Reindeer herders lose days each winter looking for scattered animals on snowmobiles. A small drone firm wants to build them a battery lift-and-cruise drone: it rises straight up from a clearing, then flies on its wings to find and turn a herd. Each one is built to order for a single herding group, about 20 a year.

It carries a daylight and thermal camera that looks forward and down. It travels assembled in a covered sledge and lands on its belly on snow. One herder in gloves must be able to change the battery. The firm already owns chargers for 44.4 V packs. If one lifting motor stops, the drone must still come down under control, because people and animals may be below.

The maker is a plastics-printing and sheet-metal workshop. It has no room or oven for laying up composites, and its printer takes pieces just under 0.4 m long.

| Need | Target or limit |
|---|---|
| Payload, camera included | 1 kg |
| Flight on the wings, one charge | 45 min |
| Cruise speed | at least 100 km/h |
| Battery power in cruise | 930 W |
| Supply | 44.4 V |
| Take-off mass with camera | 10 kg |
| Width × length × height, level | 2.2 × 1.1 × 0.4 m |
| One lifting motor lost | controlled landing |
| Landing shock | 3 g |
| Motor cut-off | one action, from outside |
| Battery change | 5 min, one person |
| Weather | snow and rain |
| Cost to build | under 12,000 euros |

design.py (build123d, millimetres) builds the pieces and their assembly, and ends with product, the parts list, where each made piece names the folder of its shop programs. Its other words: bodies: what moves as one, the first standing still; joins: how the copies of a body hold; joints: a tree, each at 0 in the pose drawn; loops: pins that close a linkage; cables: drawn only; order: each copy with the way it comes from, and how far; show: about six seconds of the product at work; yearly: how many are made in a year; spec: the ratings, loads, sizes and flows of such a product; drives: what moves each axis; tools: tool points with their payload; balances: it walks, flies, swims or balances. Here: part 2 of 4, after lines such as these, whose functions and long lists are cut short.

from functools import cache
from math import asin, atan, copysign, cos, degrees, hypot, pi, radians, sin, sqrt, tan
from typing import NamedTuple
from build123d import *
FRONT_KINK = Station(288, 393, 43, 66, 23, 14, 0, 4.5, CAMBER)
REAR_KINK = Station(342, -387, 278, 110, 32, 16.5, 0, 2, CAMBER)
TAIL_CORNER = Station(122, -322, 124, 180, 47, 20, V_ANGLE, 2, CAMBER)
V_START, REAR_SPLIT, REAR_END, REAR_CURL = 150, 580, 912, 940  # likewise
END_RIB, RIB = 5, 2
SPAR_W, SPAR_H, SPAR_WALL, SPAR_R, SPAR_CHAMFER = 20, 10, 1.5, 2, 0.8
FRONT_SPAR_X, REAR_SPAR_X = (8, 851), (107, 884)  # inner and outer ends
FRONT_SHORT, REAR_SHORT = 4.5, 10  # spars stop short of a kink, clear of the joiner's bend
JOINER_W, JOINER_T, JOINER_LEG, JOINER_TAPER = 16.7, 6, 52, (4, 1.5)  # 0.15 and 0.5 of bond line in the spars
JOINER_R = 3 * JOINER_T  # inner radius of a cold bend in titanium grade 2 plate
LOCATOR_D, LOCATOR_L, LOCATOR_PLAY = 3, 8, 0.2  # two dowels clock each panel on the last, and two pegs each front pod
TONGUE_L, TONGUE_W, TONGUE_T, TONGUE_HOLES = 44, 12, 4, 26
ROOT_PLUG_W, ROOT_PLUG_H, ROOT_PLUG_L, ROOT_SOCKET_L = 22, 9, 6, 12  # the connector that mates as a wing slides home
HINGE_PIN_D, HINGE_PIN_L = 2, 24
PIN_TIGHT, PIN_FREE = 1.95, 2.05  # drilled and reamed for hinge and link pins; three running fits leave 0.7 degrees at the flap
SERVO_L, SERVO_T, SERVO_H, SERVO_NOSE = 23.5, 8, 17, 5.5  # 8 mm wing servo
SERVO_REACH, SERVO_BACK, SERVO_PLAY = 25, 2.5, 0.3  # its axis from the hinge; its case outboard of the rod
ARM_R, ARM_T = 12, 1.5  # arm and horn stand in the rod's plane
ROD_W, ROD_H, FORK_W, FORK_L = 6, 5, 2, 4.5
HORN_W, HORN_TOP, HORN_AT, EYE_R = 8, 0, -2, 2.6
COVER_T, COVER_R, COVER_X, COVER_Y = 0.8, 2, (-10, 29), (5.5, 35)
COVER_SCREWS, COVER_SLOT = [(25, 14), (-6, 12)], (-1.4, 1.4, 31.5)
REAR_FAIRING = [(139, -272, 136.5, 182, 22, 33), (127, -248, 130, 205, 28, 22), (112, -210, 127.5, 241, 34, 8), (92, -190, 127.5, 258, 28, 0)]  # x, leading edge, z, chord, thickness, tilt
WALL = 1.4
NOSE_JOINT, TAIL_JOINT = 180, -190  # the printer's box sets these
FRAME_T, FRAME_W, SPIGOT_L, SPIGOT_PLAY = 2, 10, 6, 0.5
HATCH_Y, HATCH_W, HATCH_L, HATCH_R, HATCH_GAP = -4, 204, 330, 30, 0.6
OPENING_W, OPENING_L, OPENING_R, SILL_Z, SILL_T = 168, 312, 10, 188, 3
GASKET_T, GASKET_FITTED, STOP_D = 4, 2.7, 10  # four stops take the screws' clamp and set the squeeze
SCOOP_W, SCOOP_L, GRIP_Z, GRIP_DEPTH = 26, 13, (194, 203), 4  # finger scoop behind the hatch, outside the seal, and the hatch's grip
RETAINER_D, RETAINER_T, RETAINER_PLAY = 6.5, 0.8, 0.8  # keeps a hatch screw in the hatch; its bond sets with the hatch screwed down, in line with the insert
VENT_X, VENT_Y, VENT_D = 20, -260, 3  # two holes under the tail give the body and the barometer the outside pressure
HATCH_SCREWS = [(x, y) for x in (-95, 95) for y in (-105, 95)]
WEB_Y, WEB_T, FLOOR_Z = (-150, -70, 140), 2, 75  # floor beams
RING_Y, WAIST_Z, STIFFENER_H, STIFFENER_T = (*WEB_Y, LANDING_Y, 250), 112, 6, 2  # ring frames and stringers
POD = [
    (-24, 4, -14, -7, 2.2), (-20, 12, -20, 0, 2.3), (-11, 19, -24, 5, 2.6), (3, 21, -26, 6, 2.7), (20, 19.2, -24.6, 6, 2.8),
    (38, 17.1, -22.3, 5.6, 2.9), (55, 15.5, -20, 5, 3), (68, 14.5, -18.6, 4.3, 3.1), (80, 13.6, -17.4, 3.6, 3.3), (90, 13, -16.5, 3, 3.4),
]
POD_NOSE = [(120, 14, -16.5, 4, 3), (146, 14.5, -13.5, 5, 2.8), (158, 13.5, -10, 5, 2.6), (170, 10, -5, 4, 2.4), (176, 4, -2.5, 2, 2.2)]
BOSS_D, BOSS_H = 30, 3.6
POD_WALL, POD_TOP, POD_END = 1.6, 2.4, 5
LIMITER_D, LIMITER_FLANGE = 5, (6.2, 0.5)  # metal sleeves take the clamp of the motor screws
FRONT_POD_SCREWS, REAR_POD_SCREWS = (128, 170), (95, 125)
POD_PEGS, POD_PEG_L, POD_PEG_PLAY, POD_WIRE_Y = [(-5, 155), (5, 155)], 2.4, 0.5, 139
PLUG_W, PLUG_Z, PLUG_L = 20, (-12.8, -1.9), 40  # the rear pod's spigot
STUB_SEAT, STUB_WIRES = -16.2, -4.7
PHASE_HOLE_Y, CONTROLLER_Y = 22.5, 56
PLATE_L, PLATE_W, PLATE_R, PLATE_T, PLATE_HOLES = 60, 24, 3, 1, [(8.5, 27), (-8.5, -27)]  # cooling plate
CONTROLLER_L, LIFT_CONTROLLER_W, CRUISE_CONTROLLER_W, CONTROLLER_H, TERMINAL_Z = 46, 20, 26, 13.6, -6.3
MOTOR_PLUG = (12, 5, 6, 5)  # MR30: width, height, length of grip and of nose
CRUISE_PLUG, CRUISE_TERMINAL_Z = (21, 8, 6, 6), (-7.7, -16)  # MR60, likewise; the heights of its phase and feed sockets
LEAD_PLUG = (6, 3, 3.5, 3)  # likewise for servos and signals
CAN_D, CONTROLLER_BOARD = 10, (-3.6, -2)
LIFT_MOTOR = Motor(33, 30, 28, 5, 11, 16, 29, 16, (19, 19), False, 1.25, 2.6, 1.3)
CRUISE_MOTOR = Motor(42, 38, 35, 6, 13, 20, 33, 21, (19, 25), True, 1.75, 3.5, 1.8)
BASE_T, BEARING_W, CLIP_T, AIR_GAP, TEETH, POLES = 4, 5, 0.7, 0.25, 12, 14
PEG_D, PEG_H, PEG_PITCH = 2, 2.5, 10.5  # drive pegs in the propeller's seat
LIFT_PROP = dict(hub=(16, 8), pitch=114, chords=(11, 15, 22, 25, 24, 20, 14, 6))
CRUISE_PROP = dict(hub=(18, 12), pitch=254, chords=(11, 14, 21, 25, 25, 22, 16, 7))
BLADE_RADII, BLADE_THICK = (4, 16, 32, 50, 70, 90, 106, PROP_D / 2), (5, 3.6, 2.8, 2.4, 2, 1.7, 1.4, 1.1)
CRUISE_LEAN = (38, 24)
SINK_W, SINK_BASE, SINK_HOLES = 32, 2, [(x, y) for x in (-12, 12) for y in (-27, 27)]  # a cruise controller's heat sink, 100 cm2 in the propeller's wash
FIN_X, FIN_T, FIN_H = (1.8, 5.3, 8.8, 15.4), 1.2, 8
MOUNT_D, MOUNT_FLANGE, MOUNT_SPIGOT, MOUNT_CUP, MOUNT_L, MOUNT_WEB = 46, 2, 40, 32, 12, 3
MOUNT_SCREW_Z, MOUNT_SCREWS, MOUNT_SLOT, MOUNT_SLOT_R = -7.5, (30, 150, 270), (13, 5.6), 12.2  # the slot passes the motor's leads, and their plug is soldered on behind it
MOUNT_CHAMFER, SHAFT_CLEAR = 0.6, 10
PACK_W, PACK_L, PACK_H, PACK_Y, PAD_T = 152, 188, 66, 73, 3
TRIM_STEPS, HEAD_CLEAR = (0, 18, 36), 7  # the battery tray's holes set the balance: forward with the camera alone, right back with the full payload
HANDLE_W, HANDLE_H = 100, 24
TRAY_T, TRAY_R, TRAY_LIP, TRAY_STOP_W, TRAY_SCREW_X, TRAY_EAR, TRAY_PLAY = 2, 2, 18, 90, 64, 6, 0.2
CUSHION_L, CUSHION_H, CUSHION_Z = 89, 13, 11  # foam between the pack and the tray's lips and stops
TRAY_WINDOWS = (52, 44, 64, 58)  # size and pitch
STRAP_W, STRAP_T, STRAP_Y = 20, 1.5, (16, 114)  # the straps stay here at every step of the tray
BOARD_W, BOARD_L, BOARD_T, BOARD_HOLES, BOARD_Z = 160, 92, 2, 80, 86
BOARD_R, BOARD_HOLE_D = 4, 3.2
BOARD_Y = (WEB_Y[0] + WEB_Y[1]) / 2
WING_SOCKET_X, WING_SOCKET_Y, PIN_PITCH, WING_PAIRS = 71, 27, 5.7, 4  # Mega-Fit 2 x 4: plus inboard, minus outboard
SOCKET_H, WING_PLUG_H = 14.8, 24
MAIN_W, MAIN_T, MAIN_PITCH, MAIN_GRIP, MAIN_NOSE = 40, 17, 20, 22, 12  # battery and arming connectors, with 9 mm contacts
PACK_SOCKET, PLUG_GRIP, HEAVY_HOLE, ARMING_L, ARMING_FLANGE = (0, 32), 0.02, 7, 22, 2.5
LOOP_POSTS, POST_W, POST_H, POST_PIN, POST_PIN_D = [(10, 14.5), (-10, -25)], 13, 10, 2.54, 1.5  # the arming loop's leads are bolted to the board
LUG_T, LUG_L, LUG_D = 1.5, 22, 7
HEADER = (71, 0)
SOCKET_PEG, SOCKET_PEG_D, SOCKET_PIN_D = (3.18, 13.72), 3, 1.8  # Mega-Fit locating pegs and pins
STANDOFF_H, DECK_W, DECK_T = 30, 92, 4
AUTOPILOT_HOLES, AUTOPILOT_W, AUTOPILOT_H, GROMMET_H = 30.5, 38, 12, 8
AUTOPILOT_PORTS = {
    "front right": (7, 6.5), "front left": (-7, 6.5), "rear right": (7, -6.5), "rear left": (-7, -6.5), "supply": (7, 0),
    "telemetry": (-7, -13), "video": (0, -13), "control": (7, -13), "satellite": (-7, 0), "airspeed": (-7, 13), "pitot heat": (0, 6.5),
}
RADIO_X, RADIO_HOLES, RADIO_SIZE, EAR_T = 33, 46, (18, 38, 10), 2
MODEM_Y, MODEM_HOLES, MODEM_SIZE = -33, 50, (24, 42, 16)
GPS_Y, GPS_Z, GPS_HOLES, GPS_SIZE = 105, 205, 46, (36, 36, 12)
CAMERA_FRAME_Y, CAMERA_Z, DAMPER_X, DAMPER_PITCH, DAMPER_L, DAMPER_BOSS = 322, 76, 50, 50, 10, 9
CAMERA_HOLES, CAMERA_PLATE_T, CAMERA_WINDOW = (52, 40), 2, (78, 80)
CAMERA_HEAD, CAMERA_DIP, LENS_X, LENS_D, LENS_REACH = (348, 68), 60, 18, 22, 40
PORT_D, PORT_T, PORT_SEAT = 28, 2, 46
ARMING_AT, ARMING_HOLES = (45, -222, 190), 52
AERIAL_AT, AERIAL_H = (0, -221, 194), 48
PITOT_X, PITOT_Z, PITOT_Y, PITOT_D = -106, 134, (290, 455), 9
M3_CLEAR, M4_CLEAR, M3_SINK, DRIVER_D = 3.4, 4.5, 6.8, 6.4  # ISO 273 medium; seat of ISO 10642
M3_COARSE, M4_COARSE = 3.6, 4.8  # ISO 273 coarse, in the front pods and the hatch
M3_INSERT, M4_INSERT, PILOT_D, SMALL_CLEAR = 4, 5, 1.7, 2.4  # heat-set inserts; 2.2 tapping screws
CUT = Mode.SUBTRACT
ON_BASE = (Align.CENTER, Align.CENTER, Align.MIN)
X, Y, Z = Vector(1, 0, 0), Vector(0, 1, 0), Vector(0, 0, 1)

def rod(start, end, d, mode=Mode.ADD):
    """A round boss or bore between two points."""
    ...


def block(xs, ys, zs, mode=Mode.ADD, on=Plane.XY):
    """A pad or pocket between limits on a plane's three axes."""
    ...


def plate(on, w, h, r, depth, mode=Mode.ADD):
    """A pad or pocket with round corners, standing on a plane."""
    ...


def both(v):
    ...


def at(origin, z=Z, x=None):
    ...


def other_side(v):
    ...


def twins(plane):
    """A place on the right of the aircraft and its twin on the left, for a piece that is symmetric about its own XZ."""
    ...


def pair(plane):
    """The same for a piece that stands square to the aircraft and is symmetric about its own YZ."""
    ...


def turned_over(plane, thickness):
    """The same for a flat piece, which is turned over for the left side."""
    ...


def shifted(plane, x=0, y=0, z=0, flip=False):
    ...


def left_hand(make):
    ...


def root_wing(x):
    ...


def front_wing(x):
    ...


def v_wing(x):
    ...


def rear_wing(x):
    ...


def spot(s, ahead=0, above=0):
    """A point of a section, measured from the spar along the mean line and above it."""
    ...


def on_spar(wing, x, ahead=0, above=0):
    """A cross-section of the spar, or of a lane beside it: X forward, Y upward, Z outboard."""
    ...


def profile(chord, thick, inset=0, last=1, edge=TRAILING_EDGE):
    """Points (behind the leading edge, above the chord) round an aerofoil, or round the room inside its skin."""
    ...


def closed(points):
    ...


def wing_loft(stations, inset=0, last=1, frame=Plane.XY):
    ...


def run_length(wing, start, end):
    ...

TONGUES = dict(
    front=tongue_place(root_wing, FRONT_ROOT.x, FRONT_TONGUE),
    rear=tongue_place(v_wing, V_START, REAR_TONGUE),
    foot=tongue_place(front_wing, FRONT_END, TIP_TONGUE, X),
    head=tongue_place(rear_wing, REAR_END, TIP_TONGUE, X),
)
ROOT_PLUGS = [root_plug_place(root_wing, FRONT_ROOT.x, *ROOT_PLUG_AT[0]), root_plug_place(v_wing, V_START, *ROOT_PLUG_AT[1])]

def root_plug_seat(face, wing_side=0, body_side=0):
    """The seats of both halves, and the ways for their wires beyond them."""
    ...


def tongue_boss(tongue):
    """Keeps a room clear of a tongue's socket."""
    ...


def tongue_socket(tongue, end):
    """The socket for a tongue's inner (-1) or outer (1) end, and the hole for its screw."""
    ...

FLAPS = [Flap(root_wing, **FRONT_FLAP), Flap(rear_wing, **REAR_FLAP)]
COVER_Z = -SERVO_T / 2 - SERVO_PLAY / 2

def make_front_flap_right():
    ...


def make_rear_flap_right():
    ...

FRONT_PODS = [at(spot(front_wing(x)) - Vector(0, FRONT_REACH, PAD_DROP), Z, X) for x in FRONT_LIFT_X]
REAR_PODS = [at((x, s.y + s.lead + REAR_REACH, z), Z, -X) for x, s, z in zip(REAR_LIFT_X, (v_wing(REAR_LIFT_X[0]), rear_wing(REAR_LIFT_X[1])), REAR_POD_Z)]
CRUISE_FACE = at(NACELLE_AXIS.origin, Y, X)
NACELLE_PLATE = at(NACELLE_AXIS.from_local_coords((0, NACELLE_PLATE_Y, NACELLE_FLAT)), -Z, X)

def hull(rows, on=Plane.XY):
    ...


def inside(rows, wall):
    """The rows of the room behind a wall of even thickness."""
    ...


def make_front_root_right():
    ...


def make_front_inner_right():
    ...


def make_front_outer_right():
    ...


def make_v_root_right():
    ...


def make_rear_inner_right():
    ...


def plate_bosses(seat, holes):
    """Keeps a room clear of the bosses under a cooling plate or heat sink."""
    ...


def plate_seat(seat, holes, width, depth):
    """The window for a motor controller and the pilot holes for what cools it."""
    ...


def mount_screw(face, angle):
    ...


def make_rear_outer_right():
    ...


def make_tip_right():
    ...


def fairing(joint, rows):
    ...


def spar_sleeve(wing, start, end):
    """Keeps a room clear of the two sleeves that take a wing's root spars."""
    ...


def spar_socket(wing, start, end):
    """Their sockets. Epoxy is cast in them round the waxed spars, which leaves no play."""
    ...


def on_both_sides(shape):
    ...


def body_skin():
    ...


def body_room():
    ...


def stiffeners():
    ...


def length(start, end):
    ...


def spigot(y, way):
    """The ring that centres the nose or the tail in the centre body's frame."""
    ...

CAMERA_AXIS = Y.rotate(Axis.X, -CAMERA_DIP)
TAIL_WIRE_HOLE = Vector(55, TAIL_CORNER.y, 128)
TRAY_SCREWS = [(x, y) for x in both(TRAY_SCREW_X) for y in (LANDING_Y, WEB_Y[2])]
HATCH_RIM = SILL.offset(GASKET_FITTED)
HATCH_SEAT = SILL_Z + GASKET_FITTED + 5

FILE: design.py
@cache
def make_hatch():
    w, l, r = HATCH_W - 2 * HATCH_GAP, HATCH_L - 2 * HATCH_GAP, HATCH_R - HATCH_GAP
    with BuildPart() as room:
        add(body_room())
        plate(HATCH_RIM.offset(SILL_T), w - 2 * WALL, l - 2 * WALL, r - WALL, 80, Mode.INTERSECT)
        for x, y in HATCH_SCREWS:
            block((x - 6 * copysign(1, x), 120 * copysign(1, x)), (y - 6, y + 6), (SILL_Z, 260), CUT)
        block(both(SCOOP_W / 2 + WALL), (HATCH_Y - l, HATCH_Y - l / 2 + GRIP_DEPTH + WALL), (SILL_Z, 260), CUT)
        for x in both(GPS_HOLES / 2):
            rod((x, GPS_Y, GPS_Z), (x, GPS_Y, 260), 7, CUT)
    with BuildPart() as hatch:
        add(body_skin())
        plate(HATCH_RIM, w, l, r, 80, Mode.INTERSECT)
        add(room.part, mode=CUT, clean=False)
        plate(HATCH_RIM.offset(-1), OPENING_W, OPENING_L, OPENING_R, SILL_T + 2, CUT)
        block(both(SCOOP_W / 2), (HATCH_Y - l, HATCH_Y - l / 2 + GRIP_DEPTH), GRIP_Z, CUT)
        for x, y in HATCH_SCREWS:
            rod((x, y, SILL_Z), (x, y, 260), M4_COARSE, CUT)
            rod((x, y, SILL_Z), (x, y, HATCH_RIM.origin.Z + RETAINER_T + 0.4), RETAINER_D + RETAINER_PLAY, CUT)
            rod((x, y, HATCH_SEAT), (x, y, 260), 8.6, CUT)
        for x in both(GPS_HOLES / 2):
            rod((x, GPS_Y, GPS_Z - 1), (x, GPS_Y, GPS_Z + 6.5), PILOT_D, CUT)
    return hatch.part


ARMING, AERIAL = at(ARMING_AT, Z, X), at(AERIAL_AT, Z, X)
AERIAL_WALL = 5


@cache
def make_tail():
    stations = fairing(v_wing(V_START), REAR_FAIRING)
    with BuildPart() as room:
        add(body_room())
        length(-500, TAIL_JOINT - FRAME_T)
        add(stiffeners(), mode=CUT, clean=False)
        add(on_both_sides(wing_loft([v_wing(V_START - END_RIB), *stations[2:]], WALL + 0.4, 0.72)), clean=False)
        block(both(200), (TAIL_CORNER.y + 1, TAIL_CORNER.y + 1 + 2 * FRAME_T), (0, 300), CUT)
        spar_sleeve(v_wing, REAR_SPAR_X[0], V_START)
        for tongue, face in zip(twins(TONGUES["rear"]), twins(ROOT_PLUGS[1])):
            tongue_boss(tongue)
            block(both(ROOT_PLUG_W / 2 + RIB), both(20), (-ROOT_SOCKET_L - RIB, 10), CUT, face)
        plate(ARMING.offset(-12), ARMING_HOLES + 14, MAIN_T + 9, 5, 30, CUT)
        rod(AERIAL.offset(-AERIAL_WALL).origin, AERIAL.offset(10).origin, 16, CUT)
    with BuildPart() as tail:
        add(body_skin())
        length(-500, TAIL_JOINT)
        add(on_both_sides(wing_loft(stations)), clean=False)
        add(room.part, mode=CUT, clean=False)
        spigot(TAIL_JOINT, 1)
        for hole in twins(at(TAIL_WIRE_HOLE, Y, X)):
            plate(hole, 56, 28, 12, 2 * FRAME_T + 2, CUT)
        for x in both(VENT_X):
            rod((x, VENT_Y, 0), (x, VENT_Y, WAIST_Z), VENT_D, CUT)
        plate(ARMING.offset(-11), ARMING_HOLES + 11, MAIN_T + 6, 4, 12)
        plate(ARMING, ARMING_HOLES + 12, MAIN_T + 7, 4, 15, CUT)
        plate(ARMING.offset(-13), MAIN_W + 1, MAIN_T + 1, 1, 14, CUT)
        for x in both(ARMING_HOLES / 2):
            rod(ARMING.from_local_coords((x, 0, -7.5)), ARMING.from_local_coords((x, 0, 1)), M3_INSERT, CUT)
        rod(AERIAL.offset(-3).origin, AERIAL.offset(1).origin, 12)
        rod(AERIAL.origin, AERIAL.offset(10).origin, 13, CUT)
        rod(AERIAL.offset(-AERIAL_WALL - 1).origin, AERIAL.offset(1).origin, 6.5, CUT)  # SMA bulkhead jack
        for tongue in twins(TONGUES["rear"]):
            tongue_socket(tongue, -1)
        spar_socket(v_wing, REAR_SPAR_X[0], V_START)
        for face in twins(ROOT_PLUGS[1]):
            root_plug_seat(face, body_side=2 * RIB)
    return tail.part


# ---------------------------------------------------------------- pods

MOTOR_SEAT = at((0, 0, BOSS_H), Z, X)
POD_PLATE = at((0, CONTROLLER_Y, 0), Z, X)


def motor_holes(motor):
    return [(motor.holes[k % 2] / 2 * cos(radians(45 + 90 * k)), motor.holes[k % 2] / 2 * sin(radians(45 + 90 * k))) for k in range(4)]


def pod_shell(rows, room_rows):
    """What front and rear pods share: the shell, the motor's seat and the controller's window."""
    with BuildPart() as room:
        add(hull(inside(room_rows, POD_WALL)))
        block(both(30), (-30, 200), (-POD_TOP, 10), CUT)
        plate_bosses(POD_PLATE, PLATE_HOLES)
    add(hull(rows))
    block(both(30), (-30, 200), (0, 10), CUT)
    rod((0, 0, -1), MOTOR_SEAT.origin, BOSS_D)
    add(room.part, mode=CUT, clean=False)
    rod((0, 0, -5), (0, 0, 5), SHAFT_CLEAR, CUT)
    for x, y in motor_holes(LIFT_MOTOR):
        rod((x, y, -5), (x, y, 5), LIMITER_D + 0.2, CUT)
        rod((x, y, -30), (x, y, -10), DRIVER_D, CUT)  # for the driver, and a drain
    plate(at((0, PHASE_HOLE_Y, -5), Z, X), MOTOR_PLUG[0] + 1, MOTOR_PLUG[1] + 1, 1, 6, CUT)
    plate_seat(POD_PLATE, PLATE_HOLES, LIFT_CONTROLLER_W, 6)


def make_front_pod():
    with BuildPart() as pod:
        pod_shell(POD + POD_NOSE, POD[1:] + POD_NOSE[:-2])
        for y in FRONT_POD_SCREWS:
            rod((0, y, -5), (0, y, 1), M3_COARSE, CUT)
            rod((0, y, -30), (0, y, -POD_TOP), DRIVER_D, CUT)
        for x, y in POD_PEGS:
            rod((x, y, -POD_PEG_L - 1), (x, y, 1), LOCATOR_D + POD_PEG_PLAY, CUT)
        plate(at((0, POD_WIRE_Y, -5), Z, X), 16, 10, 3, 6, CUT)
    return pod.part


def make_rear_pod():
    end = POD[-1][0]
    with BuildPart() as pod:
        pod_shell(POD, POD[1:-2] + [(end - POD_END, 13.3, -17, 3.3, 3.3)])
        plate(at((0, end - 1, sum(PLUG_Z) / 2), Y, X), PLUG_W, PLUG_Z[1] - PLUG_Z[0], 3, PLUG_L + 1)
        chamfer(pod.faces().sort_by(Axis.Y)[-1].edges(), 0.8)
        block(both(MOTOR_PLUG[0] / 2 + 0.3), (CONTROLLER_Y + CONTROLLER_L / 2, end + PLUG_L + 1), (STUB_WIRES - MOTOR_PLUG[1] / 2 - 0.3, PLUG_Z[1] + 0.3), CUT)  # way for the wing's lead and its plug
        for y in REAR_POD_SCREWS:
            rod((0, y, PLUG_Z[0] - 1), (0, y, STUB_WIRES), M3_INSERT, CUT)
    return pod.part


# ---------------------------------------------------------------- left-hand pieces


def make_front_root_left():
    return left_hand(make_front_root_right)


def make_front_inner_left():
    return left_hand(make_front_inner_right)


def make_front_outer_left():
    return left_hand(make_front_outer_right)


def make_v_root_left():
    return left_hand(make_v_root_right)


def make_rear_inner_left():
    return left_hand(make_rear_inner_right)


def make_rear_outer_left():
    return left_hand(make_rear_outer_right)


def make_tip_left():
    return left_hand(make_tip_right)


def make_front_flap_left():
    return left_hand(make_front_flap_right)


def make_rear_flap_left():
    return left_hand(make_rear_flap_right)


# ---------------------------------------------------------------- metal pieces and the board


def kink(inner, outer, station):
    """A joiner's place, with X across the kink and Y along its bend; the angle of that bend, and the sweep of each leg."""
    a, b = on_spar(inner, station.x), on_spar(outer, station.x)
    across, normal = (a.z_dir + b.z_dir).normalized(), a.y_dir + b.y_dir
    up = (normal - across * across.dot(normal)).normalized()
    place = Plane(spot(station), across, up * copysign(1, b.z_dir.dot(up)))
    return place, round(2 * degrees(atan(b.z_dir.dot(place.z_dir) / b.z_dir.dot(across))), 1), round(degrees(asin(b.z_dir.dot(place.y_dir))), 1)


FRONT_JOINER, REAR_JOINER = kink(root_wing, front_wing, FRONT_KINK), kink(v_wing, rear_wing, REAR_KINK)


def bend_reach(bend):
    return (JOINER_R + JOINER_T / 2) * tan(radians(bend) / 2)


def joiner_leg(bend, sweep):
    """The outline of a leg, from the end of the bend."""
    along, across = X.rotate(Axis.Z, sweep), Y.rotate(Axis.Z, sweep)
    root, tip, (long, deep) = Y * bend_reach(bend) * tan(radians(sweep)), along * JOINER_LEG - X * bend_reach(bend), JOINER_TAPER
    edges = [[root + Y * way * JOINER_W / 2 / along.X, tip - along * long + across * way * JOINER_W / 2, tip + across * way * (JOINER_W / 2 - deep)] for way in (-1, 1)]
    return [(p.X, p.Y) for p in edges[0] + edges[1][::-1]]


def joiner(bend, sweep):
    """A swept blade with one bend, the same from either end. Its edges curve through the bend from leg to leg, with no corner."""
    leg, rise = joiner_leg(bend, sweep), X.rotate(Axis.Y, -bend / 2)
    face, mean_r = Plane(rise * bend_reach(bend), rise, Z.rotate(Axis.Y, -bend / 2)), JOINER_R + JOINER_T / 2
    pivot, drift = Axis(face.offset(mean_r).origin, Y), Y * mean_r * radians(bend) * tan(radians(sweep))
    with BuildPart() as piece:
        with BuildSketch(face):
            Polygon(*leg, align=None)
        extrude(amount=JOINER_T / 2, both=True)
        root = piece.faces().sort_by(Axis(face.origin, rise))[0]
        mirror(about=Plane.YZ)
        with BuildPart():
            start = Plane(root.center(), Y, rise)
            revolve(Face.make_rect(2 * JOINER_W, JOINER_T, start), pivot, bend)
            width = Face.make_rect(JOINER_W / cos(radians(sweep)), 2 * JOINER_T, start)
            loft([width.rotate(pivot, bend * t).translate(-drift * t * (1 - t)) for t in (0, 0.25, 0.5, 0.75, 1)], mode=Mode.INTERSECT)
    return piece.part


def make_front_joiner():
    return joiner(*FRONT_JOINER[1:])


def make_rear_joiner():
    return joiner(*REAR_JOINER[1:])


TONGUE_R = 4.5


def make_tongue():
    with BuildPart() as tongue:
        with BuildSketch():
            RectangleRounded(TONGUE_L, TONGUE_W, TONGUE_R)
        extrude(amount=TONGUE_T)
        with Locations(*[(x, 0, TONGUE_T) for x in both(TONGUE_HOLES / 2)]):
            Hole(3 / 2)  # M3
    return tongue.part


def make_cruise_mount():
    with BuildPart() as mount:
        with BuildSketch(Plane.XZ):
            Polygon((SHAFT_CLEAR / 2, 0), (SHAFT_CLEAR / 2, -MOUNT_WEB), (MOUNT_CUP / 2, -MOUNT_WEB), (MOUNT_CUP / 2, -MOUNT_L), (MOUNT_SPIGOT / 2 - MOUNT_CHAMFER, -MOUNT_L),
                    (MOUNT_SPIGOT / 2, MOUNT_CHAMFER - MOUNT_L), (MOUNT_SPIGOT / 2, -MOUNT_FLANGE), (MOUNT_D / 2, -MOUNT_FLANGE), (MOUNT_D / 2, -MOUNT_CHAMFER), (MOUNT_D / 2 - MOUNT_CHAMFER, 0), align=None)
        revolve(axis=Axis.Z)
        with Locations(*motor_holes(CRUISE_MOTOR)):
            Hole(M3_CLEAR / 2)
        with BuildSketch():
            with Locations((0, MOUNT_SLOT_R)):
                SlotOverall(*MOUNT_SLOT)  # for the phase leads
        extrude(amount=-MOUNT_WEB, mode=CUT)
        for angle in MOUNT_SCREWS:
            screw = mount_screw(Plane.XY, angle)
            rod(screw.origin, screw.offset(-10).origin, 3, CUT)  # M3
    return mount.part


def make_cooling_plate():
    with BuildPart() as piece:
        with BuildSketch():
            RectangleRounded(PLATE_W, PLATE_L, PLATE_R)
            with Locations(*PLATE_HOLES):
                Circle(SMALL_CLEAR / 2, mode=CUT)
        extrude(amount=PLATE_T)
    return piece.part


def sink_outline():
    fins = sorted(way * x for x in FIN_X for way in (-1, 1))
    comb = [(round(x + side * FIN_T / 2, 2), SINK_BASE + high * FIN_H) for x in fins for side, high in ((-1, 0), (-1, 1), (1, 1), (1, 0))]
    return [(SINK_W / 2, 0), *comb[-2:0:-1], (-SINK_W / 2, 0)]


def make_heat_sink():
    with BuildPart() as sink:
        with BuildSketch(Plane.XZ):
            Polygon(*sink_outline(), align=None)
        extrude(amount=PLATE_L / 2, both=True)
        with Locations(*[(x, y, SINK_BASE) for x, y in SINK_HOLES]):
            Hole(SMALL_CLEAR / 2, SINK_BASE)
    return sink.part


def make_servo_cover():
    left, right, end = COVER_SLOT
    with BuildPart() as cover:
        with BuildSketch():
            with Locations((sum(COVER_X) / 2, sum(COVER_Y) / 2)):
                RectangleRounded(COVER_X[1] - COVER_X[0], COVER_Y[1] - COVER_Y[0], COVER_R)
            with Locations(((left + right) / 2, end / 2)):
                SlotOverall(end, right - left, rotation=90, mode=CUT)  # for the servo's arm
            with Locations(*COVER_SCREWS):
                Circle(SMALL_CLEAR / 2, mode=CUT)
        extrude(amount=COVER_T)
    return cover.part

def make_horn():
    """x runs forward from the hinge, y upward."""
    with BuildPart() as horn:
        with BuildSketch():
            with BuildLine():
                Polyline((0, EYE_R - ARM_R), (HORN_AT, EYE_R - ARM_R), (HORN_AT, HORN_TOP), (HORN_AT - HORN_W, HORN_TOP), (HORN_AT - HORN_W, -4), (HORN_AT, -ARM_R - EYE_R), (0, -ARM_R - EYE_R))
                ThreePointArc((0, -ARM_R - EYE_R), (EYE_R, -ARM_R), (0, EYE_R - ARM_R))
            make_face()
            with Locations((0, -ARM_R)):
                Circle(PIN_FREE / 2, mode=CUT)
        extrude(amount=ARM_T)
    return horn.part


def make_pushrod():
    """A link with a fork at each end; z runs along its pins."""
    with BuildPart() as pushrod:
        with BuildSketch():
            with Locations((SERVO_REACH / 2, 0)):
                SlotCenterToCenter(SERVO_REACH, ROD_H)
            with Locations((0, 0), (SERVO_REACH, 0)):
                Circle(PIN_TIGHT / 2, mode=CUT)
        extrude(amount=ROD_W / 2, both=True)
        with Locations((0, 0), (SERVO_REACH, 0)):
            Box(2 * FORK_L, 2 * ROD_H, FORK_W, mode=CUT)
    return pushrod.part


TRAY_INSIDE = (PACK_W / 2 + TRAY_PLAY + PAD_T, PACK_L / 2 + TRAY_PLAY + PAD_T)  # half sizes between the lips and between the stops
TRAY_ENDS = (TRAY_R - TRAY_INSIDE[1], WEB_Y[2] + TRAY_EAR - PACK_Y + TRIM_STEPS[-1])
TRAY_HOLES = [(x, y - PACK_Y + step) for x, y in TRAY_SCREWS for step in TRIM_STEPS]
TRAY_LIP_L, TRAY_RELIEF = PACK_L - 8, 2


def make_battery_tray():
    half_w, half_l = (v - TRAY_R for v in TRAY_INSIDE)
    with BuildPart() as tray:
        with BuildSketch():
            with Locations((0, sum(TRAY_ENDS) / 2)):
                RectangleRounded(2 * half_w, TRAY_ENDS[1] - TRAY_ENDS[0], 4)
            with Locations((0, half_l + 20)):
                Rectangle(TRAY_STOP_W + 2 * TRAY_RELIEF, 40, mode=CUT)
            with GridLocations(*TRAY_WINDOWS[2:], 2, 3):
                RectangleRounded(*TRAY_WINDOWS[:2], 8, mode=CUT)
            with Locations(*TRAY_HOLES):
                Circle(M3_CLEAR / 2, mode=CUT)
        extrude(amount=TRAY_T)
        for outward, edge, width in ((X, half_w, TRAY_LIP_L), (-X, half_w, TRAY_LIP_L), (Y, half_l, TRAY_STOP_W), (-Y, half_l, TRAY_STOP_W)):
            with BuildSketch(Plane(outward * edge, outward, outward.cross(Z))):
                with Locations((0, TRAY_R + TRAY_T)):
                    Circle(TRAY_R + TRAY_T)
                    Circle(TRAY_R, mode=CUT)
                    Rectangle(5, 5, align=(Align.MIN, Align.MAX), mode=Mode.INTERSECT)
                with Locations((TRAY_R, TRAY_R + TRAY_T)):
                    Rectangle(TRAY_T, TRAY_LIP - TRAY_R - TRAY_T, align=Align.MIN)
            extrude(amount=width / 2, both=True)
    return tray.part


PACK_Z = TRAY_T + PAD_T


def make_battery_pad():
    with BuildPart() as pad:
        with BuildSketch():
            RectangleRounded(PACK_W - 2, PACK_L - 4, 6)
            with GridLocations(*TRAY_WINDOWS[2:], 2, 3):
                RectangleRounded(*TRAY_WINDOWS[:2], 8, mode=CUT)
            with Locations(*TRAY_HOLES):
                Circle(HEAD_CLEAR / 2, mode=CUT)  # the tray's screw heads lie below the pad's face
        extrude(amount=PAD_T)
    return pad.part


def make_battery_cushion():
    with BuildPart() as cushion:
        with BuildSketch():
            RectangleRounded(CUSHION_L, CUSHION_H, 2)
        extrude(amount=PAD_T)
    return cushion.part


def square(pitch):
    return [(x, y) for x in both(pitch / 2) for y in both(pitch / 2)]


RADIO_SCREWS = [(x, y) for x in both(RADIO_X) for y in both(RADIO_HOLES / 2)] + [(x, MODEM_Y) for x in both(MODEM_HOLES / 2)]
DECK_WINDOWS = [(0, 0, 20, 20, 5), (*PACK_SOCKET, MAIN_W + 2, MAIN_T + 2, 2)]


def make_avionics_tray():
    with BuildPart() as tray:
        with BuildSketch():
            RectangleRounded(DECK_W, DECK_W, 6)
            for x, y, w, h, r in DECK_WINDOWS:
                with Locations((x, y)):
                    RectangleRounded(w, h, r, mode=CUT)
            with Locations(*square(BOARD_HOLES)):
                Circle(M3_CLEAR / 2, mode=CUT)
        extrude(amount=DECK_T)
        with Locations(*[(x, y, DECK_T) for x, y in square(AUTOPILOT_HOLES) + RADIO_SCREWS]):
            Hole(3 / 2)  # M3
    return tray.part


CAMERA_SCREWS = [(x, y) for x in both(CAMERA_HOLES[0] / 2) for y in both(CAMERA_HOLES[1] / 2)]
DAMPER_HOLES = [(x, y) for x in both(DAMPER_X) for y in both(DAMPER_PITCH / 2)]
CAMERA_PLATE_SIZE, CAMERA_PLATE_WINDOW = (2 * DAMPER_X + 16, DAMPER_PITCH + 16), (38, 40)


def make_camera_plate():
    with BuildPart() as piece:
        with BuildSketch():
            RectangleRounded(*CAMERA_PLATE_SIZE, 8)
            RectangleRounded(*CAMERA_PLATE_WINDOW, 6, mode=CUT)
            with Locations(*DAMPER_HOLES):
                Circle(M4_CLEAR / 2, mode=CUT)
            with Locations(*CAMERA_SCREWS):
                Circle(M3_CLEAR / 2, mode=CUT)
        extrude(amount=CAMERA_PLATE_T)
    return piece.part


GASKET_OUTSIDE, GASKET_INSIDE = (HATCH_W - 3, HATCH_L - 3, HATCH_R - 1.5), (OPENING_W + 2, OPENING_L + 1, OPENING_R + 1)


def make_hatch_gasket():
    """Drawn as cut; the hatch squeezes it to GASKET_FITTED."""
    with BuildPart() as gasket:
        with BuildSketch():
            RectangleRounded(*GASKET_OUTSIDE)
            RectangleRounded(*GASKET_INSIDE, mode=CUT)
            with Locations(*[(x + copysign(STOP_D / 2, x), y - HATCH_Y) for x, y in HATCH_SCREWS]):
                SlotCenterToCenter(STOP_D, STOP_D + 1, mode=CUT)  # the screws stay outside the seal
        extrude(amount=GASKET_T)
    return gasket.part


def make_power_board():
    with BuildPart() as board:
        with BuildSketch():
            RectangleRounded(BOARD_W, BOARD_L, BOARD_R)
            with Locations(*square(BOARD_HOLES)):
                Circle(BOARD_HOLE_D / 2, mode=CUT)
            with Locations(*[(PACK_SOCKET[0] + x, PACK_SOCKET[1]) for x in both(MAIN_PITCH / 2)]):
                Circle(HEAVY_HOLE / 2, mode=CUT)
            with Locations(*LOOP_POSTS):
                with GridLocations(POST_PIN, POST_PIN, 4, 4):
                    Circle(POST_PIN_D / 2, mode=CUT)
            with Locations(*[(x, y + peg) for x in both(WING_SOCKET_X + SOCKET_PEG[0]) for y in both(WING_SOCKET_Y) for peg in both(SOCKET_PEG[1])]):
                Circle(SOCKET_PEG_D / 2, mode=CUT)
            with GridLocations(2 * WING_SOCKET_X, 2 * WING_SOCKET_Y, 2, 2):
                with GridLocations(PIN_PITCH, PIN_PITCH, 2, WING_PAIRS):
                    Circle(SOCKET_PIN_D / 2, mode=CUT)
        extrude(amount=BOARD_T)
    return board.part


# ---------------------------------------------------------------- bought: motors, propellers, controllers, servos


def ring(outer, inner, low, high, mode=Mode.ADD):
    with BuildSketch(Plane.XY.offset(low)) as section:
        Circle(outer / 2)
        Circle(inner / 2, mode=CUT)
    extrude(section.sketch, amount=high - low, mode=mode)


def bearing_heights(m):
    return 1.5, m.seat - 4.5 - BEARING_W


def motor_base(m):
    with BuildPart() as base:
        with BuildSketch():
            Circle(m.base / 2)
            with PolarLocations(m.base / 2, 4):
                Circle(m.base / 6, mode=CUT)
        extrude(amount=BASE_T)
        if m.leads_back:
            plate(at((0, MOUNT_SLOT_R, 0), Z, X), *MOUNT_SLOT, 2.5, BASE_T, CUT)  # window of the three leads
        else:
            block(both(4), (m.bearing / 2, m.base / 2 + 1), (0, BASE_T))  # sleeve of the three leads
        Cylinder(m.bearing / 2 + 1.5, m.seat - 4.5, align=ON_BASE)
        Cylinder(m.bearing / 2 - 1, m.seat, align=ON_BASE, mode=CUT)
        low, high = bearing_heights(m)
        rod((0, 0, 0), (0, 0, low + BEARING_W), m.bearing, CUT)
        rod((0, 0, high), (0, 0, m.seat), m.bearing, CUT)
        for x, y in motor_holes(m):
            rod((x, y, 0), (x, y, BASE_T + 1), 3, CUT)
    return base.part


STACK_Z = 7


def motor_core(m):
    with BuildPart() as core:
        with BuildSketch(Plane.XY.offset(STACK_Z)):
            Circle(m.stator / 2)
            Circle(m.stator / 2 - 0.9, mode=CUT)
            with PolarLocations(m.stator / 2, TEETH, 180 / TEETH):
                Rectangle(3, 1.6, mode=CUT)
            with PolarLocations(m.stator / 4, TEETH):
                Rectangle(m.stator / 2 - 1, m.tooth)
            Circle(m.bearing / 2 + 1.5 + m.yoke)
            Circle(m.bearing / 2 + 1.5, mode=CUT)
        extrude(amount=m.stack)
    return core.part


def motor_winding(m):
    inner, outer = m.bearing + 3.6 + 2 * m.yoke, m.stator - 2.2
    with BuildPart() as winding:
        ring(outer, inner, STACK_Z - 2, STACK_Z + m.stack + 1.8)
        with Locations((0, 0, STACK_Z - 1.4)):
            with PolarLocations(m.stator / 3, TEETH, 180 / TEETH):
                Box(m.stator / 2, 0.7, m.stack + 5, align=ON_BASE, mode=CUT)
        with Locations((0, 0, STACK_Z)):
            with PolarLocations(m.stator / 3, TEETH):
                Box(m.stator / 2, m.tooth, m.stack, align=ON_BASE, mode=CUT)
    return winding.part


def motor_bearing(m):
    with BuildPart() as bearing:
        ring(m.bearing, m.shaft + 0.04, 0, BEARING_W)
        for z in (0, BEARING_W - 0.3):
            ring(m.bearing - 1.6, m.shaft + 1.6, z, z + 0.3, CUT)
    return bearing.part


def motor_magnets(m):
    with BuildPart() as magnets:
        ring(m.bell - 2 * m.wall, m.stator + 2 * AIR_GAP, STACK_Z, STACK_Z + m.stack)
        with PolarLocations(m.bell / 2 - m.wall - 1.8, POLES):
            Box(3, 1.2, 3 * m.seat, mode=CUT)
    return magnets.part


def motor_bell(m):
    top = m.seat - 1.5
    with BuildPart() as bell:
        Cylinder(m.bell / 2, top, align=ON_BASE)
        chamfer(bell.edges().sort_by(Axis.Z)[-1], 1)
        rod((0, 0, 0), (0, 0, top - 1.8), m.bell - 2 * m.wall, CUT)
        rod((0, 0, 0), (0, 0, BASE_T + 1), m.bell + 2, CUT)
        with BuildSketch(Plane.XY.offset(top)):
            with PolarLocations((m.bell + 13) / 4, 6, 30):
                RectangleRounded(m.bell / 2 - 10.5, m.bell / 4.5, 2)
        extrude(amount=-2, mode=CUT)
        rod((0, 0, top - 1), (0, 0, m.seat), 15)
        rod((0, 0, bearing_heights(m)[1] + BEARING_W + 0.05), (0, 0, top), m.shaft + 1.4)
        rod((0, 0, 0.1), (0, 0, m.seat + m.stud), m.shaft)
        ring(m.shaft + 1, m.shaft - 1, bearing_heights(m)[0] - CLIP_T - 0.05, bearing_heights(m)[0] - 0.05, CUT)
        for x in both(PEG_PITCH / 2):
            rod((x, 0, m.seat - 1), (x, 0, m.seat + PEG_H), PEG_D)
    return bell.part


def motor_clip(m):
    with BuildPart() as clip:
        ring(m.shaft + 3, m.shaft - 1, bearing_heights(m)[0] - CLIP_T - 0.05, bearing_heights(m)[0] - 0.05)
        block((0, 10), both(m.shaft / 2 - 0.9), (0, 2), CUT)
    return clip.part


def propeller(hub, pitch, chords, bore, hand):
    """Two twisted blades; hand 1 turns anticlockwise seen from the side it pulls toward."""
    sections = []
    for r, chord, thick in zip(BLADE_RADII, chords, BLADE_THICK):
        twist = atan(pitch / (2 * pi * r)) * min(1, r / 30) ** 0.7
        flat = [(0.42 * chord - back, up) for back, up in profile(chord, thick, edge=0.5)]
        sections.append(closed([Vector(r, hand * (u * cos(twist) - v * sin(twist)), hub[1] / 2 + u * sin(twist) + v * cos(twist)) for u, v in flat]))
    blade = Solid.make_loft(sections)
    with BuildPart() as prop:
        Cylinder(hub[0] / 2, hub[1], align=ON_BASE)
        add([blade, blade.rotate(Axis.Z, 180)], clean=False)
        rod((0, 0, -1), (0, 0, hub[1] + 1), bore + 0.05, CUT)
        for x in both(PEG_PITCH / 2):
            rod((x, 0, -1), (x, 0, PEG_H + 0.5), PEG_D + 0.1, CUT)
    return prop.part


def keyed(on, w, h, depth, mode=Mode.ADD):
    """A connector's section, keyed by two cut corners."""
    with BuildSketch(on) as outline:
        Rectangle(w, h)
        chamfer(outline.vertices().group_by(Axis.X)[-1], h / 4)
    extrude(outline.sketch, amount=depth, dir=on.z_dir, mode=mode)


def plug(w, h, grip, nose):
    """z runs out of its socket, from the mouth."""
    with BuildPart() as piece:
        keyed(Plane.XY, w, h, grip)
        keyed(Plane.XY.offset(-nose), w - h / 4 + 2 * PLUG_GRIP, h - h / 4 + 2 * PLUG_GRIP, nose)
    return piece.part


def socket(mouth, w, h, grip, nose):
    keyed(mouth.offset(-nose), w - h / 4, h - h / 4, nose, CUT)


PLUG_BACK = CONTROLLER_L / 2 - MOTOR_PLUG[2]
PHASE_MOUTH, CRUISE_PHASE_MOUTH = (at((0, -PLUG_BACK, z), -Y, X) for z in (TERMINAL_Z, CRUISE_TERMINAL_Z[0]))
LIFT_MOUTH, CRUISE_MOUTH = at((0, PLUG_BACK, TERMINAL_Z), Y, X), at((0, -6, CRUISE_TERMINAL_Z[1]), -Y, X)  # for the wing's lead


def controller(width, size, mouths, cans):
    """Six transistors against what cools them, and under the board two sockets and the input capacitors."""
    low, high = CONTROLLER_BOARD
    with BuildPart() as piece:
        block(both(width / 2), both(CONTROLLER_L / 2), CONTROLLER_BOARD)
        with Locations((0, 0, high)):
            with GridLocations(width / 2, CONTROLLER_L / 4, 2, 3):
                Box(width / 2 - 2, 9, -high, align=ON_BASE)
        for mouth in mouths:
            block(both(size[0] / 2), (mouth.origin.Y, mouth.offset(-size[3] - 1).origin.Y), (mouth.origin.Z - size[1] / 2, low))
            socket(mouth, *size)
        for start, end, y in cans:
            rod((start, y, low - CAN_D / 2 + 0.1), (end, y, low - CAN_D / 2 + 0.1), CAN_D)
    return piece.part


def make_lift_controller():
    return controller(LIFT_CONTROLLER_W, MOTOR_PLUG, (PHASE_MOUTH, LIFT_MOUTH), [(-8, 8, y) for y in both(5.2)])


def make_cruise_controller():
    return controller(CRUISE_CONTROLLER_W, CRUISE_PLUG, (CRUISE_PHASE_MOUTH, CRUISE_MOUTH), [(way * 0.3, way * 12.8, y) for way in (-1, 1) for y in (6.5, 17)])


def make_limiter():
    with BuildPart() as limiter:
        ring(LIMITER_D, 3.2, -POD_TOP, BOSS_H)
        ring(LIMITER_FLANGE[0], 3.2, -POD_TOP - LIMITER_FLANGE[1], -POD_TOP)
    return limiter.part


def make_lead_grommet():
    with BuildPart() as grommet:
        with BuildSketch(Plane.XY.offset(-MOUNT_WEB)):
            SlotOverall(*MOUNT_SLOT)
        extrude(amount=MOUNT_WEB)
        with BuildSketch(Plane.XY.offset(-MOUNT_WEB - 1)):
            SlotOverall(MOUNT_SLOT[0] + 0.8, MOUNT_SLOT[1] + 0.8)
        extrude(amount=1)
        with BuildSketch():
            SlotOverall(MOUNT_SLOT[0] - 1.4, MOUNT_SLOT[1] - 1.4)
        extrude(amount=-MOUNT_WEB - 1, mode=CUT)
    return grommet.part


SERVO_MOUTH = at((0, 0, -SERVO_H), -Z, X)


def make_servo_case():
    with BuildPart() as case:
        with Locations((SERVO_NOSE - SERVO_L / 2, 0, -SERVO_H)):
            Box(SERVO_L, SERVO_T, SERVO_H, align=ON_BASE)
        fillet(case.edges().filter_by(Axis.Z), 0.8)
        Hole(2.03, 3)
        socket(SERVO_MOUTH, *LEAD_PLUG)
    return case.part


def make_servo_output():
    low = SERVO_BACK - ARM_T / 2
    with BuildPart() as output:
        with BuildSketch(Plane.XY.offset(low)):
            Circle(3.2)
            SlotCenterPoint((ARM_R / 2, 0), (ARM_R, 0), 4.2)
            with Locations((ARM_R, 0)):
                Circle(PIN_FREE / 2, mode=CUT)
        extrude(amount=ARM_T)
        rod((0, 0, -2.9), (0, 0, low + ARM_T + 1), 4)
    return output.part


# ---------------------------------------------------------------- bought: structure, supply, avionics


def tube(length):
    with BuildPart() as spar:
        plate(Plane.XY, SPAR_W, SPAR_H, SPAR_R, length)
        chamfer(spar.edges().filter_by(Axis.Z, reverse=True), SPAR_CHAMFER)
        plate(Plane.XY, SPAR_W - 2 * SPAR_WALL, SPAR_H - 2 * SPAR_WALL, SPAR_R - SPAR_WALL, length, CUT)
    return spar.part


ROOT_CONTACTS = [(x, y, 2.5) for x in (-7.5, -3.5, 0.5) for y in both(2)] + [(x, y, 1) for x in (4.5, 7.5) for y in (-2.5, 0, 2.5)]  # x, y, diameter


def make_root_plug():
    with BuildPart() as piece:
        plate(Plane.XY, ROOT_PLUG_W, ROOT_PLUG_H, 1, ROOT_PLUG_L)
        for x, y, d in ROOT_CONTACTS:
            rod((x, y, -ROOT_PLUG_L), (x, y, 1), d)
    return piece.part


def make_root_socket():
    with BuildPart() as piece:
        plate(Plane.XY.offset(-ROOT_SOCKET_L), ROOT_PLUG_W, ROOT_PLUG_H, 1, ROOT_SOCKET_L)
        for x, y, d in ROOT_CONTACTS:
            rod((x, y, -ROOT_PLUG_L - 1), (x, y, 1), d + 0.1, CUT)
    return piece.part


def make_retainer():
    """Its three tabs sit in the screw's thread"""
    with BuildPart() as retainer:
        ring(RETAINER_D, 4, 0, RETAINER_T)
    return retainer.part


def make_battery():
    with BuildPart() as pack:
        Box(PACK_W, PACK_L, PACK_H, align=ON_BASE)
        fillet(pack.edges(), 4)
        with BuildSketch(Plane.XZ.offset(-STRAP_W / 2)):
            with Locations((0, PACK_H)):
                RectangleRounded(HANDLE_W + 4, 2 * HANDLE_H + 4, 12)  # webbing handle
                RectangleRounded(HANDLE_W, 2 * HANDLE_H, 10, mode=CUT)
        extrude(amount=STRAP_W)
    return pack.part


def make_strap():
    """Round the pack and its tray; z runs along the pack."""
    outer, top = TRAY_INSIDE[0] + TRAY_T, PACK_Z + PACK_H
    with BuildPart() as strap:
        with BuildSketch() as band:
            Polygon((-outer, 0), (outer, 0), (outer, TRAY_LIP + 2), (PACK_W / 2, top), (-PACK_W / 2, top), (-outer, TRAY_LIP + 2), align=None)
            fillet(band.vertices().group_by(Axis.Y)[0] + band.vertices().group_by(Axis.Y)[-1], TRAY_R + TRAY_T)
            bundle = band.sketch
            offset(amount=STRAP_T)
            add(bundle, mode=CUT)
        extrude(amount=STRAP_W / 2, both=True)
    return strap.part


WING_PLUG_L = WING_PAIRS * PIN_PITCH


def make_wing_socket():
    with BuildPart() as piece:
        Box(12.5, WING_PLUG_L + 0.7, SOCKET_H, align=ON_BASE)
        block(both(5.3), both(WING_PLUG_L / 2 - 0.6), (3, SOCKET_H), CUT)
        block((6.25, 6.95), both(1.7), (9, 11))  # catch
        for y in both(SOCKET_PEG[1]):
            block((SOCKET_PEG[0] - 1.5, SOCKET_PEG[0] + 1.5), (y, copysign(WING_PLUG_L / 2, y)), (0, 3))
            rod((SOCKET_PEG[0], y, -BOARD_T), (SOCKET_PEG[0], y, 3), SOCKET_PEG_D - 0.2)
    return piece.part


def make_wing_plug():
    with BuildPart() as piece:
        block(both(5.2), both(WING_PLUG_L / 2 - 0.7), (3, WING_PLUG_H))
        block(both(5.8), both(WING_PLUG_L / 2 + 0.2), (SOCKET_H + 0.2, WING_PLUG_H))
        with BuildSketch(Plane.XZ):
            Polygon((5, 20), (5, 22), (8.25, 22), (8.25, 6.5), (7.15, 6.5), (6.35, 8.3), (6.35, 8.9), (7.15, 8.9), (7.15, 20), align=None)  # latch
        extrude(amount=3, both=True)
    return piece.part


MAIN_PLUG, PACK_SOCKET_H = (MAIN_W, MAIN_T, MAIN_GRIP, MAIN_NOSE), STANDOFF_H + DECK_T  # the battery's plug stands wholly above the avionics tray


def make_pack_socket():
    with BuildPart() as piece:
        keyed(Plane.XY, MAIN_W, MAIN_T, PACK_SOCKET_H)
        socket(Plane.XY.offset(PACK_SOCKET_H), *MAIN_PLUG)
        for x in both(MAIN_PITCH / 2):
            rod((x, 0, -BOARD_T), (x, 0, 1), HEAVY_HOLE - 0.2)
    return piece.part


def make_arming_socket():
    with BuildPart() as piece:
        plate(Plane.XY, ARMING_HOLES + 10, MAIN_T + 5, 4, ARMING_FLANGE)
        keyed(Plane.XY.offset(-ARMING_L), MAIN_W, MAIN_T, ARMING_L)
        socket(Plane.XY.offset(ARMING_FLANGE), *MAIN_PLUG)
        with Locations(*[(x, 0, ARMING_FLANGE) for x in both(ARMING_HOLES / 2)]):
            Hole(M3_CLEAR / 2)
    return piece.part


def make_loop_terminal():
    with BuildPart() as post:
        Box(POST_W, POST_W, POST_H, align=ON_BASE)
        with Locations((0, 0, -BOARD_T)):
            with GridLocations(POST_PIN, POST_PIN, 4, 4):
                Box(1, 1, BOARD_T, align=ON_BASE)
        with Locations((0, 0, POST_H)):
            Hole(5 / 2, POST_H - 2)  # M5
    return post.part


def make_lug():
    with BuildPart() as lug:
        with BuildSketch():
            SlotCenterPoint((0, -2), (0, 0), 11)
            Circle(5.3 / 2, mode=CUT)
        extrude(amount=LUG_T)
        rod((0, -POST_W / 2 - 1, LUG_D / 2), (0, -LUG_L, LUG_D / 2), LUG_D)
    return lug.part


def make_signal_header():
    with BuildPart() as header:
        Box(8.8, 20.3, 9, align=ON_BASE)
        block(both(3.1), both(8.7), (2.5, 9), CUT)
        block((3, 5), both(2), (2.5, 9), CUT)  # key
    return header.part


def make_signal_plug():
    with BuildPart() as piece:
        block(both(3.1 + PLUG_GRIP), both(8.7), (2.5, 15))
        block((3, 4.2), both(2), (2.5, 9))
    return piece.part


def make_autopilot():
    with BuildPart() as autopilot:
        plate(Plane.XY, AUTOPILOT_W, AUTOPILOT_W, 3, 1.6)
        block(both(11.5), both(18), (1.6, AUTOPILOT_H))
        block(both(18), both(11.5), (1.6, 6))
        with Locations(*[(x, y, 1.6) for x, y in square(AUTOPILOT_HOLES)]):
            Hole(M3_CLEAR / 2)
        for x, y in AUTOPILOT_PORTS.values():
            socket(at((x, y, AUTOPILOT_H), Z, X), *LEAD_PLUG)
    return autopilot.part


def make_grommet():
    with BuildPart() as grommet:
        Cylinder(3.3, GROMMET_H, align=ON_BASE)
        rod((0, 0, -4), (0, 0, 0), 3)
        with Locations((0, 0, GROMMET_H)):
            Hole(3 / 2, 4)
    return grommet.part


def eared_box(size, holes, hole_d):
    """A module's case with an ear at each end of y."""
    with BuildPart() as module:
        plate(Plane.XY, *size[:2], 2, size[2])
        with BuildSketch():
            SlotCenterToCenter(holes, 7, rotation=90)
            with Locations(*[(0, y) for y in both(holes / 2)]):
                Circle(hole_d / 2, mode=CUT)
        extrude(amount=EAR_T)
    return module.part


def make_camera():
    """In the aircraft's directions, from the middle of its mounting face."""
    head = Vector(0, *CAMERA_HEAD) - CAMERA_FACE
    with BuildPart() as camera:
        plate(at((0, 0, 0), Y, X), 64, 50, 5, 22)
        block(both(20), (20, head.Y), (head.Z - 12, head.Z + 18))
        rod(head - X * 32, head + X * 32, 46)
        for x in both(LENS_X):
            rod(head + X * x, head + X * x + CAMERA_AXIS * LENS_REACH, LENS_D)
            rod(head + X * x + CAMERA_AXIS * (LENS_REACH - 2), head + X * x + CAMERA_AXIS * LENS_REACH, LENS_D - 4, CUT)
        for x, z in CAMERA_SCREWS:
            rod((x, 0, z), (x, 8, z), 3, CUT)
    return camera.part


def make_port():
    with BuildPart() as port:
        Cylinder(PORT_D / 2, PORT_T, align=ON_BASE)
    return port.part


def make_damper_plate():
    with BuildPart() as end:
        Cylinder(5, 1, align=ON_BASE)
        rod((0, 0, -10), (0, 0, 0), 4)
    return end.part


def make_damper_rubber():
    with BuildPart() as rubber:
        rod((0, 0, 1), (0, 0, DAMPER_L - 1), 10)
    return rubber.part


def make_pitot():
    length = PITOT_Y[1] - PITOT_Y[0]
    with BuildPart() as pitot:
        Cylinder(PITOT_D / 2, length, align=ON_BASE)
        fillet(pitot.edges().sort_by(Axis.Z)[-1], 3)
        rod((0, 0, 0), (0, 0, length), 2, CUT)
    return pitot.part


def make_aerial():
    with BuildPart() as aerial:
        rod((0, 0, -AERIAL_WALL - 6), (0, 0, 0), 6.35)  # SMA, 1/4-36
        rod((0, 0, 0), (0, 0, 12), 10)
        rod((0, 0, 12), (0, 0, AERIAL_H), 5)
        fillet(aerial.edges().sort_by(Axis.Z)[-1], 2)
    return aerial.part


# ---------------------------------------------------------------- bought: fasteners


def screw(d, length, outline):
    """A screw from its head's outline (radius, height), with a socket for the key."""
    with BuildPart() as piece:
        with BuildSketch(Plane.XZ):
            Polygon((0, -length), (0.4 * d, -length), (d / 2, 0.1 * d - length), *outline, (0, outline[-1][1]), align=None)
        revolve(axis=Axis.Z)
        with BuildSketch(Plane.XY.offset(outline[-1][1])):
            RegularPolygon(d / 3, 6, major_radius=False)
        extrude(amount=-0.35 * d, mode=CUT)
    return piece.part


@cache
def button_screw(d, length):
    return screw(d, length, [(d / 2, 0), (0.95 * d, 0), (0.95 * d, 0.08 * d), (0.86 * d, 0.24 * d), (0.68 * d, 0.42 * d), (0.42 * d, 0.55 * d)])


@cache
def sunk_screw(length):
    return screw(3, length, [(1.5, -1.86), (3.36, 0)])


@cache
def tapping_screw():
    return screw(2.2, 6.5, [(1.1, 0), (2.1, 0), (2.1, 1.05), (1.4, 1.8)])


def nut(d, flats, height, collar=0):
    with BuildPart() as piece:
        with BuildSketch():
            RegularPolygon(flats / 2, 6, major_radius=False)
        extrude(amount=height)
        if collar:
            with Locations((0, 0, height)):
                Cone(0.47 * flats, 0.4 * flats, collar, align=ON_BASE)
        Hole(d / 2, 20)
    return piece.part


@cache
def insert(d, length):
    with BuildPart() as piece:
        ring(d + 1, d, -length, 0)
    return piece.part


def dowel(d, length):
    with BuildPart() as pin:
        Cylinder(d / 2, length, align=ON_BASE)
        chamfer(pin.edges().filter_by(GeomType.CIRCLE), d / 10)
    return pin.part


def make_link_pin():
    """Its knurled end bites into one cheek of the pushrod's fork."""
    with BuildPart() as pin:
        add(dowel(HINGE_PIN_D, ROD_W))
        with Locations((0, 0, 0.3)):
            with PolarLocations(HINGE_PIN_D / 2 - 0.1, 12):
                Box(0.25, 0.2, 1.5, align=ON_BASE)
    return pin.part


def make_standoff():
    with BuildPart() as standoff:
        Cylinder(0.59 * 5.5, STANDOFF_H, align=ON_BASE)
        chamfer(standoff.edges().filter_by(GeomType.CIRCLE), 0.08 * 5.5)
        with BuildSketch():
            RegularPolygon(5.5 / 2, 6, major_radius=False, rotation=30)
        extrude(amount=STANDOFF_H, mode=Mode.INTERSECT)
        with Locations((0, 0, STANDOFF_H)):
            Hole(3 / 2, 6)
        with Locations((0, 0, -0.75)):
            Cylinder(2.35 / 2, 0.75, align=ON_BASE)  # undercut
        with Locations((0, 0, -6)):
            Cylinder(3 / 2, 5.25, align=ON_BASE)
        chamfer(standoff.edges().group_by(Axis.Z)[0], 0.3)
    return standoff.part


# ---------------------------------------------------------------- places; in each list a right-hand copy is followed by its left-hand twin


def each(places, twin=twins):
    return [place for plane in places for place in twin(plane)]


def spar_run(wing, start, end, short):
    """A spar's place and cut length; short says how far each end stops before start and end."""
    return twins(on_spar(wing, start).offset(short[0])), int(run_length(wing, start, end) - sum(short))


def joiner_places(place):
    return [place, Plane(other_side(place.origin), -other_side(place.x_dir), other_side(place.z_dir))]


def within(outer, inner):
    """A place given in a piece's own frame, when that piece stands at outer."""
    return Plane(outer.location * inner.location)


SPARS = {
    "Front root spar": spar_run(root_wing, FRONT_SPAR_X[0], FRONT_KINK.x, (0, FRONT_SHORT)),
    "Front spar": spar_run(front_wing, FRONT_KINK.x, FRONT_SPAR_X[1], (FRONT_SHORT, 0)),
    "V spar": spar_run(v_wing, REAR_SPAR_X[0], REAR_KINK.x, (0, REAR_SHORT)),
    "Rear spar": spar_run(rear_wing, REAR_KINK.x, REAR_SPAR_X[1], (REAR_SHORT, 0)),
}
PODS = each(FRONT_PODS + REAR_PODS, pair)
LIFT_SEATS = [pod.offset(BOSS_H) for pod in PODS]
LIFT_HANDS = [-1, 1] * len(FRONT_PODS) + [1, -1] * len(REAR_PODS)
BLACK_PROP = 1  # the left inner front rotor
CRUISE_SEATS, CRUISE_HANDS = pair(CRUISE_FACE), [1, -1]
CRUISE_ROTORS = [Plane(seat.location * Rot(0, 0, lean - 90)) for seat, lean in zip(CRUISE_SEATS, CRUISE_LEAN)]
LIFT_CONTROLLERS, CRUISE_CONTROLLERS = [shifted(pod, y=CONTROLLER_Y) for pod in PODS], pair(NACELLE_PLATE)
PHASE_PLUGS = [within(seat, PHASE_MOUTH) for seat in LIFT_CONTROLLERS] + [within(seat, CRUISE_PHASE_MOUTH) for seat in CRUISE_CONTROLLERS]
FEED_PLUGS = [within(seat, LIFT_MOUTH) for seat in LIFT_CONTROLLERS] + [within(seat, CRUISE_MOUTH) for seat in CRUISE_CONTROLLERS]
SERVOS = each([f.place(SERVO_BACK, SERVO_REACH, 0, f.servo.y_dir, -f.axis) for f in FLAPS])
SERVO_ARMS = each([f.place(SERVO_BACK, SERVO_REACH, 0, -f.servo.z_dir, -f.axis) for f in FLAPS])
SERVO_PLUGS = [within(servo, SERVO_MOUTH) for servo in SERVOS]
PUSHRODS = each([f.place(0, SERVO_REACH, -ARM_R, -f.servo.y_dir, f.axis) for f in FLAPS])
HORNS = each([f.place(-ARM_T / 2, 0, 0, f.servo.y_dir, f.axis) for f in FLAPS], lambda p: turned_over(p, ARM_T))
COVERS = each([f.servo.offset(COVER_Z - COVER_T) for f in FLAPS], lambda p: turned_over(p, COVER_T))
COVER_FIXINGS = each([shifted(f.servo, x, y, COVER_Z - COVER_T, flip=True) for f in FLAPS for x, y in COVER_SCREWS])
BOARD = at((0, BOARD_Y, BOARD_Z), Z, X)
BOARD_TOP = BOARD.offset(BOARD_T)
DECK = BOARD_TOP.offset(STANDOFF_H)
DECK_TOP = DECK.offset(DECK_T)
AUTOPILOT = DECK_TOP.offset(GROMMET_H)
WING_SOCKETS = each([shifted(BOARD_TOP, WING_SOCKET_X, y) for y in (WING_SOCKET_Y, -WING_SOCKET_Y)])
PACK_INLET = shifted(BOARD_TOP, *PACK_SOCKET)
POSTS = [shifted(BOARD_TOP, *post) for post in LOOP_POSTS]
SIGNAL_PLUGS = {name: shifted(AUTOPILOT, x, y, AUTOPILOT_H) for name, (x, y) in AUTOPILOT_PORTS.items()}
MODEM = at(DECK_TOP.from_local_coords((0, MODEM_Y)), Z, Y)
SIGNALS = shifted(BOARD_TOP, *HEADER)
RADIOS = [shifted(DECK_TOP, x) for x in both(RADIO_X)]
TRAY = at((0, PACK_Y, FLOOR_Z), Z, X)
CUSHIONS = [at(TRAY.from_local_coords((0, way * TRAY_INSIDE[1], CUSHION_Z)), -Y * way, X) for way in (-1, 1)]
CUSHIONS += each([at(TRAY.from_local_coords((TRAY_INSIDE[0], y, CUSHION_Z)), -X, Y) for y in both(TRAY_LIP_L / 4)])
CAMERA_FACE = Vector(0, CAMERA_FRAME_Y - DAMPER_BOSS - DAMPER_L, CAMERA_Z)
CAMERA_PLATE = at(CAMERA_FACE, -Y, X)
PITOT = at((PITOT_X, PITOT_Y[0], PITOT_Z), Y, X)

if __name__ == "__main__":
    def placed(piece, places):
        return [plane.location * piece for plane in places]

    def spars(name):
        return placed(tube(SPARS[name][1]), SPARS[name][0])

    def lift_propellers(hand, rotors):
        return placed(propeller(**LIFT_PROP, bore=LIFT_MOTOR.shaft, hand=hand), [LIFT_SEATS[k].offset(LIFT_MOTOR.seat) for k in rotors])

    def cruise_propeller(side):
        return CRUISE_ROTORS[side].offset(CRUISE_MOTOR.seat).location * propeller(**CRUISE_PROP, bore=CRUISE_MOTOR.shaft, hand=CRUISE_HANDS[side])

    datum, front_count = Location(), 2 * len(FRONT_PODS)
    radio, main_plug, motor_plug, lead_plug = eared_box(RADIO_SIZE, RADIO_HOLES, M3_CLEAR), plug(*MAIN_PLUG), plug(*MOTOR_PLUG), plug(*LEAD_PLUG)
